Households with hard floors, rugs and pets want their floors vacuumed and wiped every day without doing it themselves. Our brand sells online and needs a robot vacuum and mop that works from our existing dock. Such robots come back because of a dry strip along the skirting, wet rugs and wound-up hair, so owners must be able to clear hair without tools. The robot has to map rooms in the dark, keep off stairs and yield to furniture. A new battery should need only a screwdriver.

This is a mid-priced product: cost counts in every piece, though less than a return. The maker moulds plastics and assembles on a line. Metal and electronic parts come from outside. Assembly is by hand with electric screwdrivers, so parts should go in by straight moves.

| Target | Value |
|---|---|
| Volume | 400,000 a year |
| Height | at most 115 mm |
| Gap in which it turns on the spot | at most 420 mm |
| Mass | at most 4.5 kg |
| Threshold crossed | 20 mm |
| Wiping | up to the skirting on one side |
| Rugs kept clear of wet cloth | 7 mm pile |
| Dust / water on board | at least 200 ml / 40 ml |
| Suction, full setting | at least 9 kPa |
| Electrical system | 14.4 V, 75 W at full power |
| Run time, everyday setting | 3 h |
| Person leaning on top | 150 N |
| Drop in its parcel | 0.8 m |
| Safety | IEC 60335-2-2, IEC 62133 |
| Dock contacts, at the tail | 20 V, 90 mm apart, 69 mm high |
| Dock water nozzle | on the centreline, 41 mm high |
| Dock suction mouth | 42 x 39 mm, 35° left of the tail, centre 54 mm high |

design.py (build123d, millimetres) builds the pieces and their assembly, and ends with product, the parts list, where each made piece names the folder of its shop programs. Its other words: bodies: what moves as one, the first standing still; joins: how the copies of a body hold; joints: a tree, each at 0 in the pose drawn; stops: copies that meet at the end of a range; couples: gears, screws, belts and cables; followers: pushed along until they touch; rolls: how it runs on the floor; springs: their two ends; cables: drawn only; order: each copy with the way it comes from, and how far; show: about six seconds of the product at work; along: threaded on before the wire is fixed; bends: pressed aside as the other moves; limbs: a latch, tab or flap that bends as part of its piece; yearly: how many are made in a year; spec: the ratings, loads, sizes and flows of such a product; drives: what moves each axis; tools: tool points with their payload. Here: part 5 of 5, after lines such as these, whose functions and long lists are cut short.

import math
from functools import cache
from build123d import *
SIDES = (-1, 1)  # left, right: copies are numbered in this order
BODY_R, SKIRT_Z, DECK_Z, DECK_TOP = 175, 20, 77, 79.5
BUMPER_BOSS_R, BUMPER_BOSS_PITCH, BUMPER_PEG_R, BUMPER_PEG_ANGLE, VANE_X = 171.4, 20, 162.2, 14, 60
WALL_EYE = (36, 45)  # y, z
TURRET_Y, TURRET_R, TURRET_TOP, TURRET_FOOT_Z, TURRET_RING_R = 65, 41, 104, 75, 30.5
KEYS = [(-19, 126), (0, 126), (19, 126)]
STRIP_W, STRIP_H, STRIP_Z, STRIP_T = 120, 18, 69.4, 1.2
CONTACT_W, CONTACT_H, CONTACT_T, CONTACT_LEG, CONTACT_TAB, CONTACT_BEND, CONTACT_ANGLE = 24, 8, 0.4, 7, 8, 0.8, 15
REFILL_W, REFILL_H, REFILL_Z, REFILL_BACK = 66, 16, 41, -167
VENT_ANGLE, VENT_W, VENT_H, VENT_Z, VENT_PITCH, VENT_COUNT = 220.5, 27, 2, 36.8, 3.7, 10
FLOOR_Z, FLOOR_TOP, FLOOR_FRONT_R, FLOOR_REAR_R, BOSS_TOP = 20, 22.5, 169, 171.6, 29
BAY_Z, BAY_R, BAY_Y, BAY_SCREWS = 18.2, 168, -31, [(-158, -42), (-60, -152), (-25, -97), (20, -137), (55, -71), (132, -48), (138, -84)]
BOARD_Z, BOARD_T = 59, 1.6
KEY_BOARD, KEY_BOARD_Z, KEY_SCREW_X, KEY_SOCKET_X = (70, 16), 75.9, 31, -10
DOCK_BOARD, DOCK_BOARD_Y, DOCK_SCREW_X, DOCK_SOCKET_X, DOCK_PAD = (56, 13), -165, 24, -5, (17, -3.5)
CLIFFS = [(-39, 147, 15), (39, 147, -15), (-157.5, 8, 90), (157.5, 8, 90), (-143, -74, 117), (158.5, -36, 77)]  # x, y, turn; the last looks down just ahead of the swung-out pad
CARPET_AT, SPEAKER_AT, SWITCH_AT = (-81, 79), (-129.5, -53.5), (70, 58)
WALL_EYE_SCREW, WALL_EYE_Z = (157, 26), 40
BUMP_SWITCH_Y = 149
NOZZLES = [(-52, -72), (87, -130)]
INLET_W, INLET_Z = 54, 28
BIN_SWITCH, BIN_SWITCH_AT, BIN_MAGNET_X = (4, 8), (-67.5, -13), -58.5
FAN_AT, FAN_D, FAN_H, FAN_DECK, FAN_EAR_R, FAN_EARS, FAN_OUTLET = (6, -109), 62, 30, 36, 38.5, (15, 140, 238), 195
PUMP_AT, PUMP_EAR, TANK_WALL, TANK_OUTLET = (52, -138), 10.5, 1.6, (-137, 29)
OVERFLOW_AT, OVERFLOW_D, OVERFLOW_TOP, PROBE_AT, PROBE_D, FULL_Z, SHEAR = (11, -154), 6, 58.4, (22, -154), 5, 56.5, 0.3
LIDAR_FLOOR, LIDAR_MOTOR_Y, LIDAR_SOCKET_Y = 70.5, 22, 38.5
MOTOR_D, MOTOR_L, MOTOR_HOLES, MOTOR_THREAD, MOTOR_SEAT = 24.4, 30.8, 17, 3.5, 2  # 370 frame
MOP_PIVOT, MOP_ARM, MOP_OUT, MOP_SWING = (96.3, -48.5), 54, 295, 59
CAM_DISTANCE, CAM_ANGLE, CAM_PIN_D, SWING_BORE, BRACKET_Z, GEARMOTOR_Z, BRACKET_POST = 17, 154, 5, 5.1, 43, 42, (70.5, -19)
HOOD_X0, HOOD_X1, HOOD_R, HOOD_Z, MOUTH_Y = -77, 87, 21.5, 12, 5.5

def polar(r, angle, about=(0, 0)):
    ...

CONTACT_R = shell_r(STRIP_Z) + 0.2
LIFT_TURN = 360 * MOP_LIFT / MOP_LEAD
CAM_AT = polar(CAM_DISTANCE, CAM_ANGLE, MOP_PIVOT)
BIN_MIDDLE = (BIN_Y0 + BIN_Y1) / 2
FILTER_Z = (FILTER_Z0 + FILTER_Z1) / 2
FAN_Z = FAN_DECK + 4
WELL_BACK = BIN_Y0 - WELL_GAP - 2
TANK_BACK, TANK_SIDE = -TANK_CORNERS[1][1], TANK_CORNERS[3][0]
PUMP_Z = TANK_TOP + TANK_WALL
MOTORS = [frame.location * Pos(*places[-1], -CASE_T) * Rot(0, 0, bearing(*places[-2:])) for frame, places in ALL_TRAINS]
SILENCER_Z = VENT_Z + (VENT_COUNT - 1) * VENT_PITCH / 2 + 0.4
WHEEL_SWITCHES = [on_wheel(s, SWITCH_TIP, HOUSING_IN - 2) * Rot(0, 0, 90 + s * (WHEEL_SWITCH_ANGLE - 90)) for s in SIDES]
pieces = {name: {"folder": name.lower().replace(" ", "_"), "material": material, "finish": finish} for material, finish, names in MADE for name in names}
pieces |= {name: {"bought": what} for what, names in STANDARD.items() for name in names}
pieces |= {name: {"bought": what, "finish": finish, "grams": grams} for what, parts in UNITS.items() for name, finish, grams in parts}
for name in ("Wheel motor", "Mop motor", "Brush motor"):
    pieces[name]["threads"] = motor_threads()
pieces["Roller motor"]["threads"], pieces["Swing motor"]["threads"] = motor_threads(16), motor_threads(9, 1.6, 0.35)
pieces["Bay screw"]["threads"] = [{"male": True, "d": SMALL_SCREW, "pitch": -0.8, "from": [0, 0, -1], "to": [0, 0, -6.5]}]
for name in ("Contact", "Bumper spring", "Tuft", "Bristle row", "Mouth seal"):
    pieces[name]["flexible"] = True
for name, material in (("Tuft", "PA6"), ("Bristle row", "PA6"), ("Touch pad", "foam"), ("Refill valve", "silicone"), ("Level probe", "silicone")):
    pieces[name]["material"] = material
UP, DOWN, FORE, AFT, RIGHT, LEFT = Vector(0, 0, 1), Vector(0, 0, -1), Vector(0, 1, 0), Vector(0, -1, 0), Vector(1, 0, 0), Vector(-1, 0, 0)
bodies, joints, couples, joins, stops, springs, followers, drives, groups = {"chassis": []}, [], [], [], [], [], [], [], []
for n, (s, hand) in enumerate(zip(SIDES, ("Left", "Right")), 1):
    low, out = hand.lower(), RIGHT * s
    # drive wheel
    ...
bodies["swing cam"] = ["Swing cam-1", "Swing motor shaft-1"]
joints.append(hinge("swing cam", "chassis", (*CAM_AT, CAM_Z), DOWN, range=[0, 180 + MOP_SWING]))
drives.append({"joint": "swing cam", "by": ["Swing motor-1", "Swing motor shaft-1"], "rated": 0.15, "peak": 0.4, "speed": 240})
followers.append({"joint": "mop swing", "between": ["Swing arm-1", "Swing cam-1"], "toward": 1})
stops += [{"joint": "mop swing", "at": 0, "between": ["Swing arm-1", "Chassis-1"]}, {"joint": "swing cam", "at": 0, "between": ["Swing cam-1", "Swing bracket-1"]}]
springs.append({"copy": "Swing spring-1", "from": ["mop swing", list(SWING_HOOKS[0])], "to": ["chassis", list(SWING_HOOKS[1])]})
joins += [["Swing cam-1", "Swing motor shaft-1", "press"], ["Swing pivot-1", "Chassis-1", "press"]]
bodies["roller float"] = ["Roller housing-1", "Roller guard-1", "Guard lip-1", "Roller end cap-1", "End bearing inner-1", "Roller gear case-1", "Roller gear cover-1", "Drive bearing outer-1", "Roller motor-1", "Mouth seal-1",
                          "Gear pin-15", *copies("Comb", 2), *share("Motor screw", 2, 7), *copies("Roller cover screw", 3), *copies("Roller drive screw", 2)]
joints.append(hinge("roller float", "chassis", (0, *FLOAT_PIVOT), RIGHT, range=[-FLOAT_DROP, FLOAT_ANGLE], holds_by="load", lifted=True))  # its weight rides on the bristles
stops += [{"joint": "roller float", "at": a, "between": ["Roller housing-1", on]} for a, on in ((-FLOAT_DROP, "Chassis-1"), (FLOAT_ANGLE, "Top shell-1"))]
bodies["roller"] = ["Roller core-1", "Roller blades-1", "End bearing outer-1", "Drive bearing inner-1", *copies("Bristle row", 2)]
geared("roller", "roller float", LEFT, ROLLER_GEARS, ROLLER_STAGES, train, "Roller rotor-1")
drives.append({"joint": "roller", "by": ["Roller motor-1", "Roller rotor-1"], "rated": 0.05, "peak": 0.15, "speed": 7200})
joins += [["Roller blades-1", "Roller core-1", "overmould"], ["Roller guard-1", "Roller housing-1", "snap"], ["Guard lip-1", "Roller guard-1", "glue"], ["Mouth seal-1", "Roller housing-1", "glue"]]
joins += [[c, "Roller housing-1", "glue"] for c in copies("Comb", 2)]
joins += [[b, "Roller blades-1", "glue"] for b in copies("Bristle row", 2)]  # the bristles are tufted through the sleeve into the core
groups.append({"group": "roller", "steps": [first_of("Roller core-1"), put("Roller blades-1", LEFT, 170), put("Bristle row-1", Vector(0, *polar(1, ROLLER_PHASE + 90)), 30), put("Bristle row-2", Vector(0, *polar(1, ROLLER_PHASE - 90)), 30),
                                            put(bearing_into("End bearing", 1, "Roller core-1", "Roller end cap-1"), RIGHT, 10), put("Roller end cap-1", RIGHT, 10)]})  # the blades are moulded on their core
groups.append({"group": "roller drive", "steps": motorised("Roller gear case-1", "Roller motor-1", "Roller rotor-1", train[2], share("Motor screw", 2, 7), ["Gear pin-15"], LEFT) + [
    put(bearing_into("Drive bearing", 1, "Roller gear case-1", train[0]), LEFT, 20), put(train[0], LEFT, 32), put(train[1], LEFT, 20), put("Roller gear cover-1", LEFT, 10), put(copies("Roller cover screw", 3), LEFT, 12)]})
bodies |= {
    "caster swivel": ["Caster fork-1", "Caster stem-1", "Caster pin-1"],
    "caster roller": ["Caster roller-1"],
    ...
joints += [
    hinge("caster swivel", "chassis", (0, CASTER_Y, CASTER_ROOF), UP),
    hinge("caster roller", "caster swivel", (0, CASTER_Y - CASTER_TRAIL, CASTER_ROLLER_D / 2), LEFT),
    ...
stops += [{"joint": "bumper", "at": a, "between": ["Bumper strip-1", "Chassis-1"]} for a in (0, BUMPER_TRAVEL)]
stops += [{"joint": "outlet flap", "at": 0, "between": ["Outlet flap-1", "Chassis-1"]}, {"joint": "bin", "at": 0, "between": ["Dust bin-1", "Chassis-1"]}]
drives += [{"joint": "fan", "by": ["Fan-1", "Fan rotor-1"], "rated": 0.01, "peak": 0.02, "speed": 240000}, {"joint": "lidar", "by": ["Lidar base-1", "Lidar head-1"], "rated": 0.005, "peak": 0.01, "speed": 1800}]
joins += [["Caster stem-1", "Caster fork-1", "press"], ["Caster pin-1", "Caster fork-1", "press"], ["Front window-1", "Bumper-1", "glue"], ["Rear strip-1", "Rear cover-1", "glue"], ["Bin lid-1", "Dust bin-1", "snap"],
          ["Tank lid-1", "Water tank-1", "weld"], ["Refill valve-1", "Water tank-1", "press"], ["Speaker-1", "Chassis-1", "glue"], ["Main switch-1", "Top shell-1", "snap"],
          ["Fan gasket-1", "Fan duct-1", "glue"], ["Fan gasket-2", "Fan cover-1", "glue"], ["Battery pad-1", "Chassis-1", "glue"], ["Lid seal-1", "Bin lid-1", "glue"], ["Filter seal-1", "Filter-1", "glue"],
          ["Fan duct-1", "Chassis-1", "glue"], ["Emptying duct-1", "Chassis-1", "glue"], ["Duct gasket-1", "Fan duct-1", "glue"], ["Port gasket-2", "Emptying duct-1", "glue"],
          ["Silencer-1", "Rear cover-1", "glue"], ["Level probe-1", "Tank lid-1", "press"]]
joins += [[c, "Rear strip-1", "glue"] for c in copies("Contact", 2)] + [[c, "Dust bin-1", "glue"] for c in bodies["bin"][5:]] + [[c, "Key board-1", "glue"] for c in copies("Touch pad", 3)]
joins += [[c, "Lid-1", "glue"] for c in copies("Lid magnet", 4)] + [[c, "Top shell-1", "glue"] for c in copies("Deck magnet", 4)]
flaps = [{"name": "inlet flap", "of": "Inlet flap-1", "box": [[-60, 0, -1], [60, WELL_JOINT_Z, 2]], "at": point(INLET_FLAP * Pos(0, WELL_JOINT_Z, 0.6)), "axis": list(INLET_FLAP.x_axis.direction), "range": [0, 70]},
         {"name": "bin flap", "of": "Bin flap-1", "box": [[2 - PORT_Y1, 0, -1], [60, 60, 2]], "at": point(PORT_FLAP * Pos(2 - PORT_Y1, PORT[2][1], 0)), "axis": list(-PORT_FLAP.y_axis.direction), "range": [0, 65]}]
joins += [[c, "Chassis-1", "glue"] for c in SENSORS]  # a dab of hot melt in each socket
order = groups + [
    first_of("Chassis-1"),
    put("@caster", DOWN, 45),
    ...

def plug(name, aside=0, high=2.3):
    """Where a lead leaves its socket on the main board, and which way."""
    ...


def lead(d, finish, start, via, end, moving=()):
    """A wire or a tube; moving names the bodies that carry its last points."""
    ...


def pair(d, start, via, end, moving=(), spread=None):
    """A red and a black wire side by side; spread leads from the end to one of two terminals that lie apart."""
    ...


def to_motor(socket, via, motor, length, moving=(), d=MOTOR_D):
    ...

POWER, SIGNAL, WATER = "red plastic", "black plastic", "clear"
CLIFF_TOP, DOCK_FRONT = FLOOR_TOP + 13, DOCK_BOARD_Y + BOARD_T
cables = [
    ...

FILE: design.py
    # the leads of switch, keys and lidar lie in loops of about 100, so that they are plugged before their pieces go down
    *pair(1.6, plug("switch", high=4.5), [(88, 70, 66), (93, 63, 68.5), (89, 56, 71.5), (82.5, 61, 74), (80, 78, 74.8), (70, 93, 74.8), (56, 87, 74.8), (52.5, 68, 74.4), (55.5, 60, 73.6)], ((SWITCH_AT[0] - 8, SWITCH_AT[1], DECK_Z - 3.6), RIGHT)),
    *pair(0.8, plug("keys"), [(-24, 149, 64), (-36, 151, 68), (-47, 143, 71), (-49, 128, 71), (-42, 118, 69), (-28, 117, 66.5), (-15, 122, 66), (-10.8, 125.4, 67.8)], ((KEY_SOCKET_X, KEYS[1][1], KEY_BOARD_Z - 4.3), UP)),
    *pair(0.8, plug("lidar"), [(-21, 35, 62), (-19, 20, 59), (-10, 7, 57), (4, 6, 57), (16, 14, 57), (16, 29, 57), (8, 37.5, 57.5), (1, 38.5, 61.5)], ((0, LIDAR_SOCKET_Y, LIDAR_FLOOR - 4), UP)),
    *pair(1.5, plug("fan"), [(46, 22, 65), (66, 0, 66.5), (68, -30, 66.5), (67, -58, 71), (46, -77, 75.2), (30, -89, 75.4), (14, -102, 75.2)], ((*FAN_AT, FAN_Z + FAN_H), (-1, -1, -1.4))),
    *pair(1.3, plug("dock"), [(36, 22, 60), (66, 2, 62.5), (69, -30, 62), (66, -64, 65), (44, -90, 74), (26, -117, 75.5), (8, -141, 75.3)], ((DOCK_SOCKET_X, DOCK_FRONT + 1, STRIP_Z), AFT)),
    *pair(1.1, plug("pump"), [(54, 22, 62), (70, 0, 58.5), (71, -30, 58), (66, -62, 59), (52, -80, 62), (46, -98, 64), (42, -116, 68)], ((PUMP_AT[0] - 14, PUMP_AT[1] + 6, PUMP_Z + 6.7), AFT)),
    *pair(0.8, plug("level"), [(13, 37, 63.5), (33, 19, 56), (64, 4, 55), (68, -30, 54.5), (66, -61, 54.5), (53, -76, 57), (45.5, -92, 67), (41, -109, 75), (33, -124, 75.4), (25, -141, 75), (22.3, -152, 70.5)], ((*PROBE_AT, PUMP_Z + 3), DOWN)),
    *pair(1.1, plug("swing"), [(72, 15, 64), (79, -12, 69.5)], ((CAM_AT[0], CAM_AT[1] + 11, GEARMOTOR_Z + 29.3), AFT)),
    *to_motor("right mop", [(66, 20, 68), (88, -8, 71), (92, -34, 70), (*MOP_PIVOT, 72), (103, -66, 75), (115, -75, 75.2), (125, -69, 75.2)], 3, MOTOR_L, ["mop swing"] * 4),
    *to_motor("left mop", [(-92, 46, 67), (-97, 30, 70), (-96, -5, 70), (-86, -45, 68), (-70, -68, 70), (-51, -88, 73.5), (-48, -103, 75.8), (-48, -125, 75.8)], 2, MOTOR_L),
    *to_motor("roller", [(-29, 33, 61), (-28, 25.5, 58), (-33, 21, 57)], 6, 32.6, ["roller float"], 27.7),
    *pair(1, plug("speaker"), [(-87, 96, 66), (-88, 86, 71), (-96, 64, 71.5), (-101.5, 40, 72), (-101.5, -5, 71.5), (-101.5, -33, 68), (-112, -44, 60), (-126, -50, 42)], ((*SPEAKER_AT, FLOOR_TOP + 5), DOWN)),
    *pair(0.8, plug("front eye"), [], ((0, 155, BOARD_Z + 4), FORE)),
    *pair(0.8, plug("carpet"), [(-86, 88, 57), (-82, 81, 43)], ((*CARPET_AT, FLOOR_TOP + 8), DOWN)),
    *pair(0.8, plug("left side", -2), [(-93, 71, 64), (-102, 45, 65), (-100.5, -5, 65.5), (-101, -34, 62), (-122, -58, 56), (-140, -71, 46)], ((*CLIFFS[4][:2], CLIFF_TOP), DOWN)),

    *pair(0.8, plug("right side", 2), [(91, 79, 64), (101, 45, 65), (102, -5, 68), (104, -32, 69), (128, -35, 69), (152, -32, 68), (157, -5, 65), (159, 28, 60)], ((WALL_EYE_SCREW[0] + 3, WALL_EYE[0], WALL_EYE_Z + 10), DOWN)),
    *pair(0.8, plug("left side"), [(-93, 72.5, 60.5), (-102, 45, 61.5), (-100, 5, 60), (-92, -12, 57), (-76, -14, 50), (-68, -13, 41)], ((*BIN_SWITCH_AT, FLOOR_TOP + 10), DOWN)),
    *pair(0.8, plug("right side"), [(92, 75, 61), (101.5, 45, 61.5), (101, -5, 58), (105.5, -34.5, 59.5), (128, -35, 59.5), (150, -35, 56), (158, -36, 45)], ((*CLIFFS[5][:2], CLIFF_TOP), DOWN)),
    # water: tank to pump, pump to the nozzle over each pad
    *lead(4, WATER, ((TANK_SIDE + 6, *TANK_OUTLET), RIGHT), [(87.3, -137, 33.9), (92, -137.5, 46), (89.5, -139, 57.5), (81, -140.7, 67.2)], ((PUMP_AT[0] + 17, PUMP_AT[1] - 3.5, PUMP_Z + 9), LEFT)),
    *lead(4, WATER, ((PUMP_AT[0] + 17, PUMP_AT[1] + 3.5, PUMP_Z + 9), RIGHT), [(81.5, -132, 65.6), (87, -130, 53)], ((*NOZZLES[1], FLOOR_TOP + 6), DOWN)),
    *lead(4, WATER, ((PUMP_AT[0] - 7, PUMP_AT[1] - 9.5, PUMP_Z + 3), LEFT), [(5, -148, 64.5), (-17, -143.5, 68.5), (-29.5, -139.5, 73.6), (-34, -129, 74.7), (-34, -116, 74.7), (-34.4, -102, 74.5), (-43, -85, 66), (-50.5, -74, 50)], ((*NOZZLES[0], FLOOR_TOP + 6), DOWN)),
]
for n, (s, hand) in enumerate(zip(SIDES, ("left", "right"))):
    both = lambda *points: [(s * x, y, z) for x, y, z in points]
    cables += [
        *pair(1.2, plug(f"{hand} wheel", 2 * s), both((89, 67, 58), (87, 72, 48), (85, 64, 40)), ((MOTORS[n] * Pos(-8, 0, -MOTOR_L - 3.2)).position, RIGHT * s), [f"{hand} arm"]),
        *pair(1, plug(f"{hand} wheel", -3 * s), both((93, 51, 62), (100, 34, 58), (102, 24, 50)), ((WHEEL_SWITCHES[n] * Pos(8.1, 0, -2.9)).position, -WHEEL_SWITCHES[n].x_axis.direction)),
        *to_motor(f"{hand} brush", both((61, 118, 63)), 4 + n, 19),
        *pair(0.8, plug(f"{hand} side", -2 * s), both((92, 73, 67), (102.3, 45, 68.5), (103.3, -5, 62), (106, -35, 64), (128, -35, 64), (152, -32, 62), (156, -5, 52)), ((*CLIFFS[2 + n][:2], CLIFF_TOP), DOWN)),
        *pair(0.8, plug(f"{hand} front", 2 * s), both((38, 149, 56)), ((*CLIFFS[n][:2], CLIFF_TOP), DOWN)),
        *pair(0.8, plug(f"{hand} front", -2 * s), both((47, 149, 57), (55, 149, 44)), ((s * (VANE_X - 4), BUMP_SWITCH_Y, FLOOR_TOP + 11), DOWN)),
        *lead(1.2, POWER, ((s * DOCK_PAD[0], DOCK_FRONT, STRIP_Z + DOCK_PAD[1]), (s, 2, 0)), both((26, -159.6, 65), (36, -158.5, 65)),
              ((*polar(CONTACT_R - CONTACT_LEG, 270 + s * CONTACT_ANGLE), STRIP_Z - CONTACT_H / 2), (s, -1, 0))),
    ]

product = {
    "name": "Robot vacuum and mop with lidar turret and swing-out mop",
    "yearly": 400000,
    "pieces": pieces,
    "bodies": bodies,
    "joins": joins,
    "joints": joints,
    "stops": stops,
    "couples": couples,
    "followers": followers,
    "springs": springs,
    "bends": [["Bumper spring-1", "Bumper-1"], ["Mouth seal-1", "Chassis-1"], ["Mouth seal-1", "Top shell-1"]],
    "limbs": flaps,
    "drives": drives,
    "tools": [{"on": "Dust bin-1", "at": [0, BIN_MIDDLE, 45], "payload_kg": 0.2}],
    "rolls": {"along": [0, 1, 0], "wheels": [["left wheel", "Tyre-1"], ["right wheel", "Tyre-2"], ["caster roller", "Caster roller-1"]]},
    "cables": cables,
    "order": order,
    "show": [
        {"move": {"roll": 180, "lidar": 720, "fan": 2160, "roller": 1440, "left brush": 720, "right brush": 720, "left mop": 720, "right mop": 720}, "seconds": 2, "steady": True},
        {"move": {"roll": 280, "lidar": 1080, "fan": 3240, "roller": 2160, "left brush": 1080, "right brush": 1080, "left mop": 1080, "right mop": 1080, "swing cam": 180 + MOP_SWING}, "seconds": 1.2, "steady": True},
        {"move": {"lidar": 1440, "left mop": 1080 - LIFT_TURN, "right mop": 1080 - LIFT_TURN, "left mop lift": LIFT_TURN, "right mop lift": LIFT_TURN}, "seconds": 1},
        {"move": {"roll": 380, "lidar": 1800, "fan": 4320, "roller": 2880, "left brush": 1440, "right brush": 1440}, "seconds": 1, "steady": True},
        {"move": {"lidar": 2160, "left mop": 1440, "right mop": 1440, "left mop lift": 0, "right mop lift": 0, "swing cam": 0}, "seconds": 1.2},
    ],
    "spec": {
        "size": [None, None, TURRET_TOP], "grams": 4000, "volts": 14.4, "watts": 75, "run_hours": 3,  # the mass is an estimate, for the robot without its dock
        "flows": [
            {"of": "air", "in": [0, MOUTH_Y + 1.5, INLET_Z + 7], "out": [0, BIN_MIDDLE, INLET_Z + 7], "open": {"inlet flap": 70}, "bore": 10},  # roller to bin
            {"of": "air", "in": [FAN_AT[0], WELL_BACK - 4, FILTER_Z], "out": [*FAN_AT, FAN_DECK + 1], "bore": 8},  # filter to fan
            {"of": "air", "in": [*polar(FAN_D / 2 + 6, FAN_OUTLET, FAN_AT), FAN_Z + 10], "out": [*polar(BODY_R - 12, VENT_ANGLE), SILENCER_Z], "bore": 10},  # fan to silencer
            {"of": "water", "in": [*PUMP_AT, REFILL_Z], "out": [TANK_SIDE + 5, *TANK_OUTLET], "bore": 1.5},  # tank to its outlet
            {"of": "water", "in": [*OVERFLOW_AT, OVERFLOW_TOP - 1], "out": [*OVERFLOW_AT, BAY_Z + 0.5], "bore": 2.5},  # overflow
        ],
    },
}
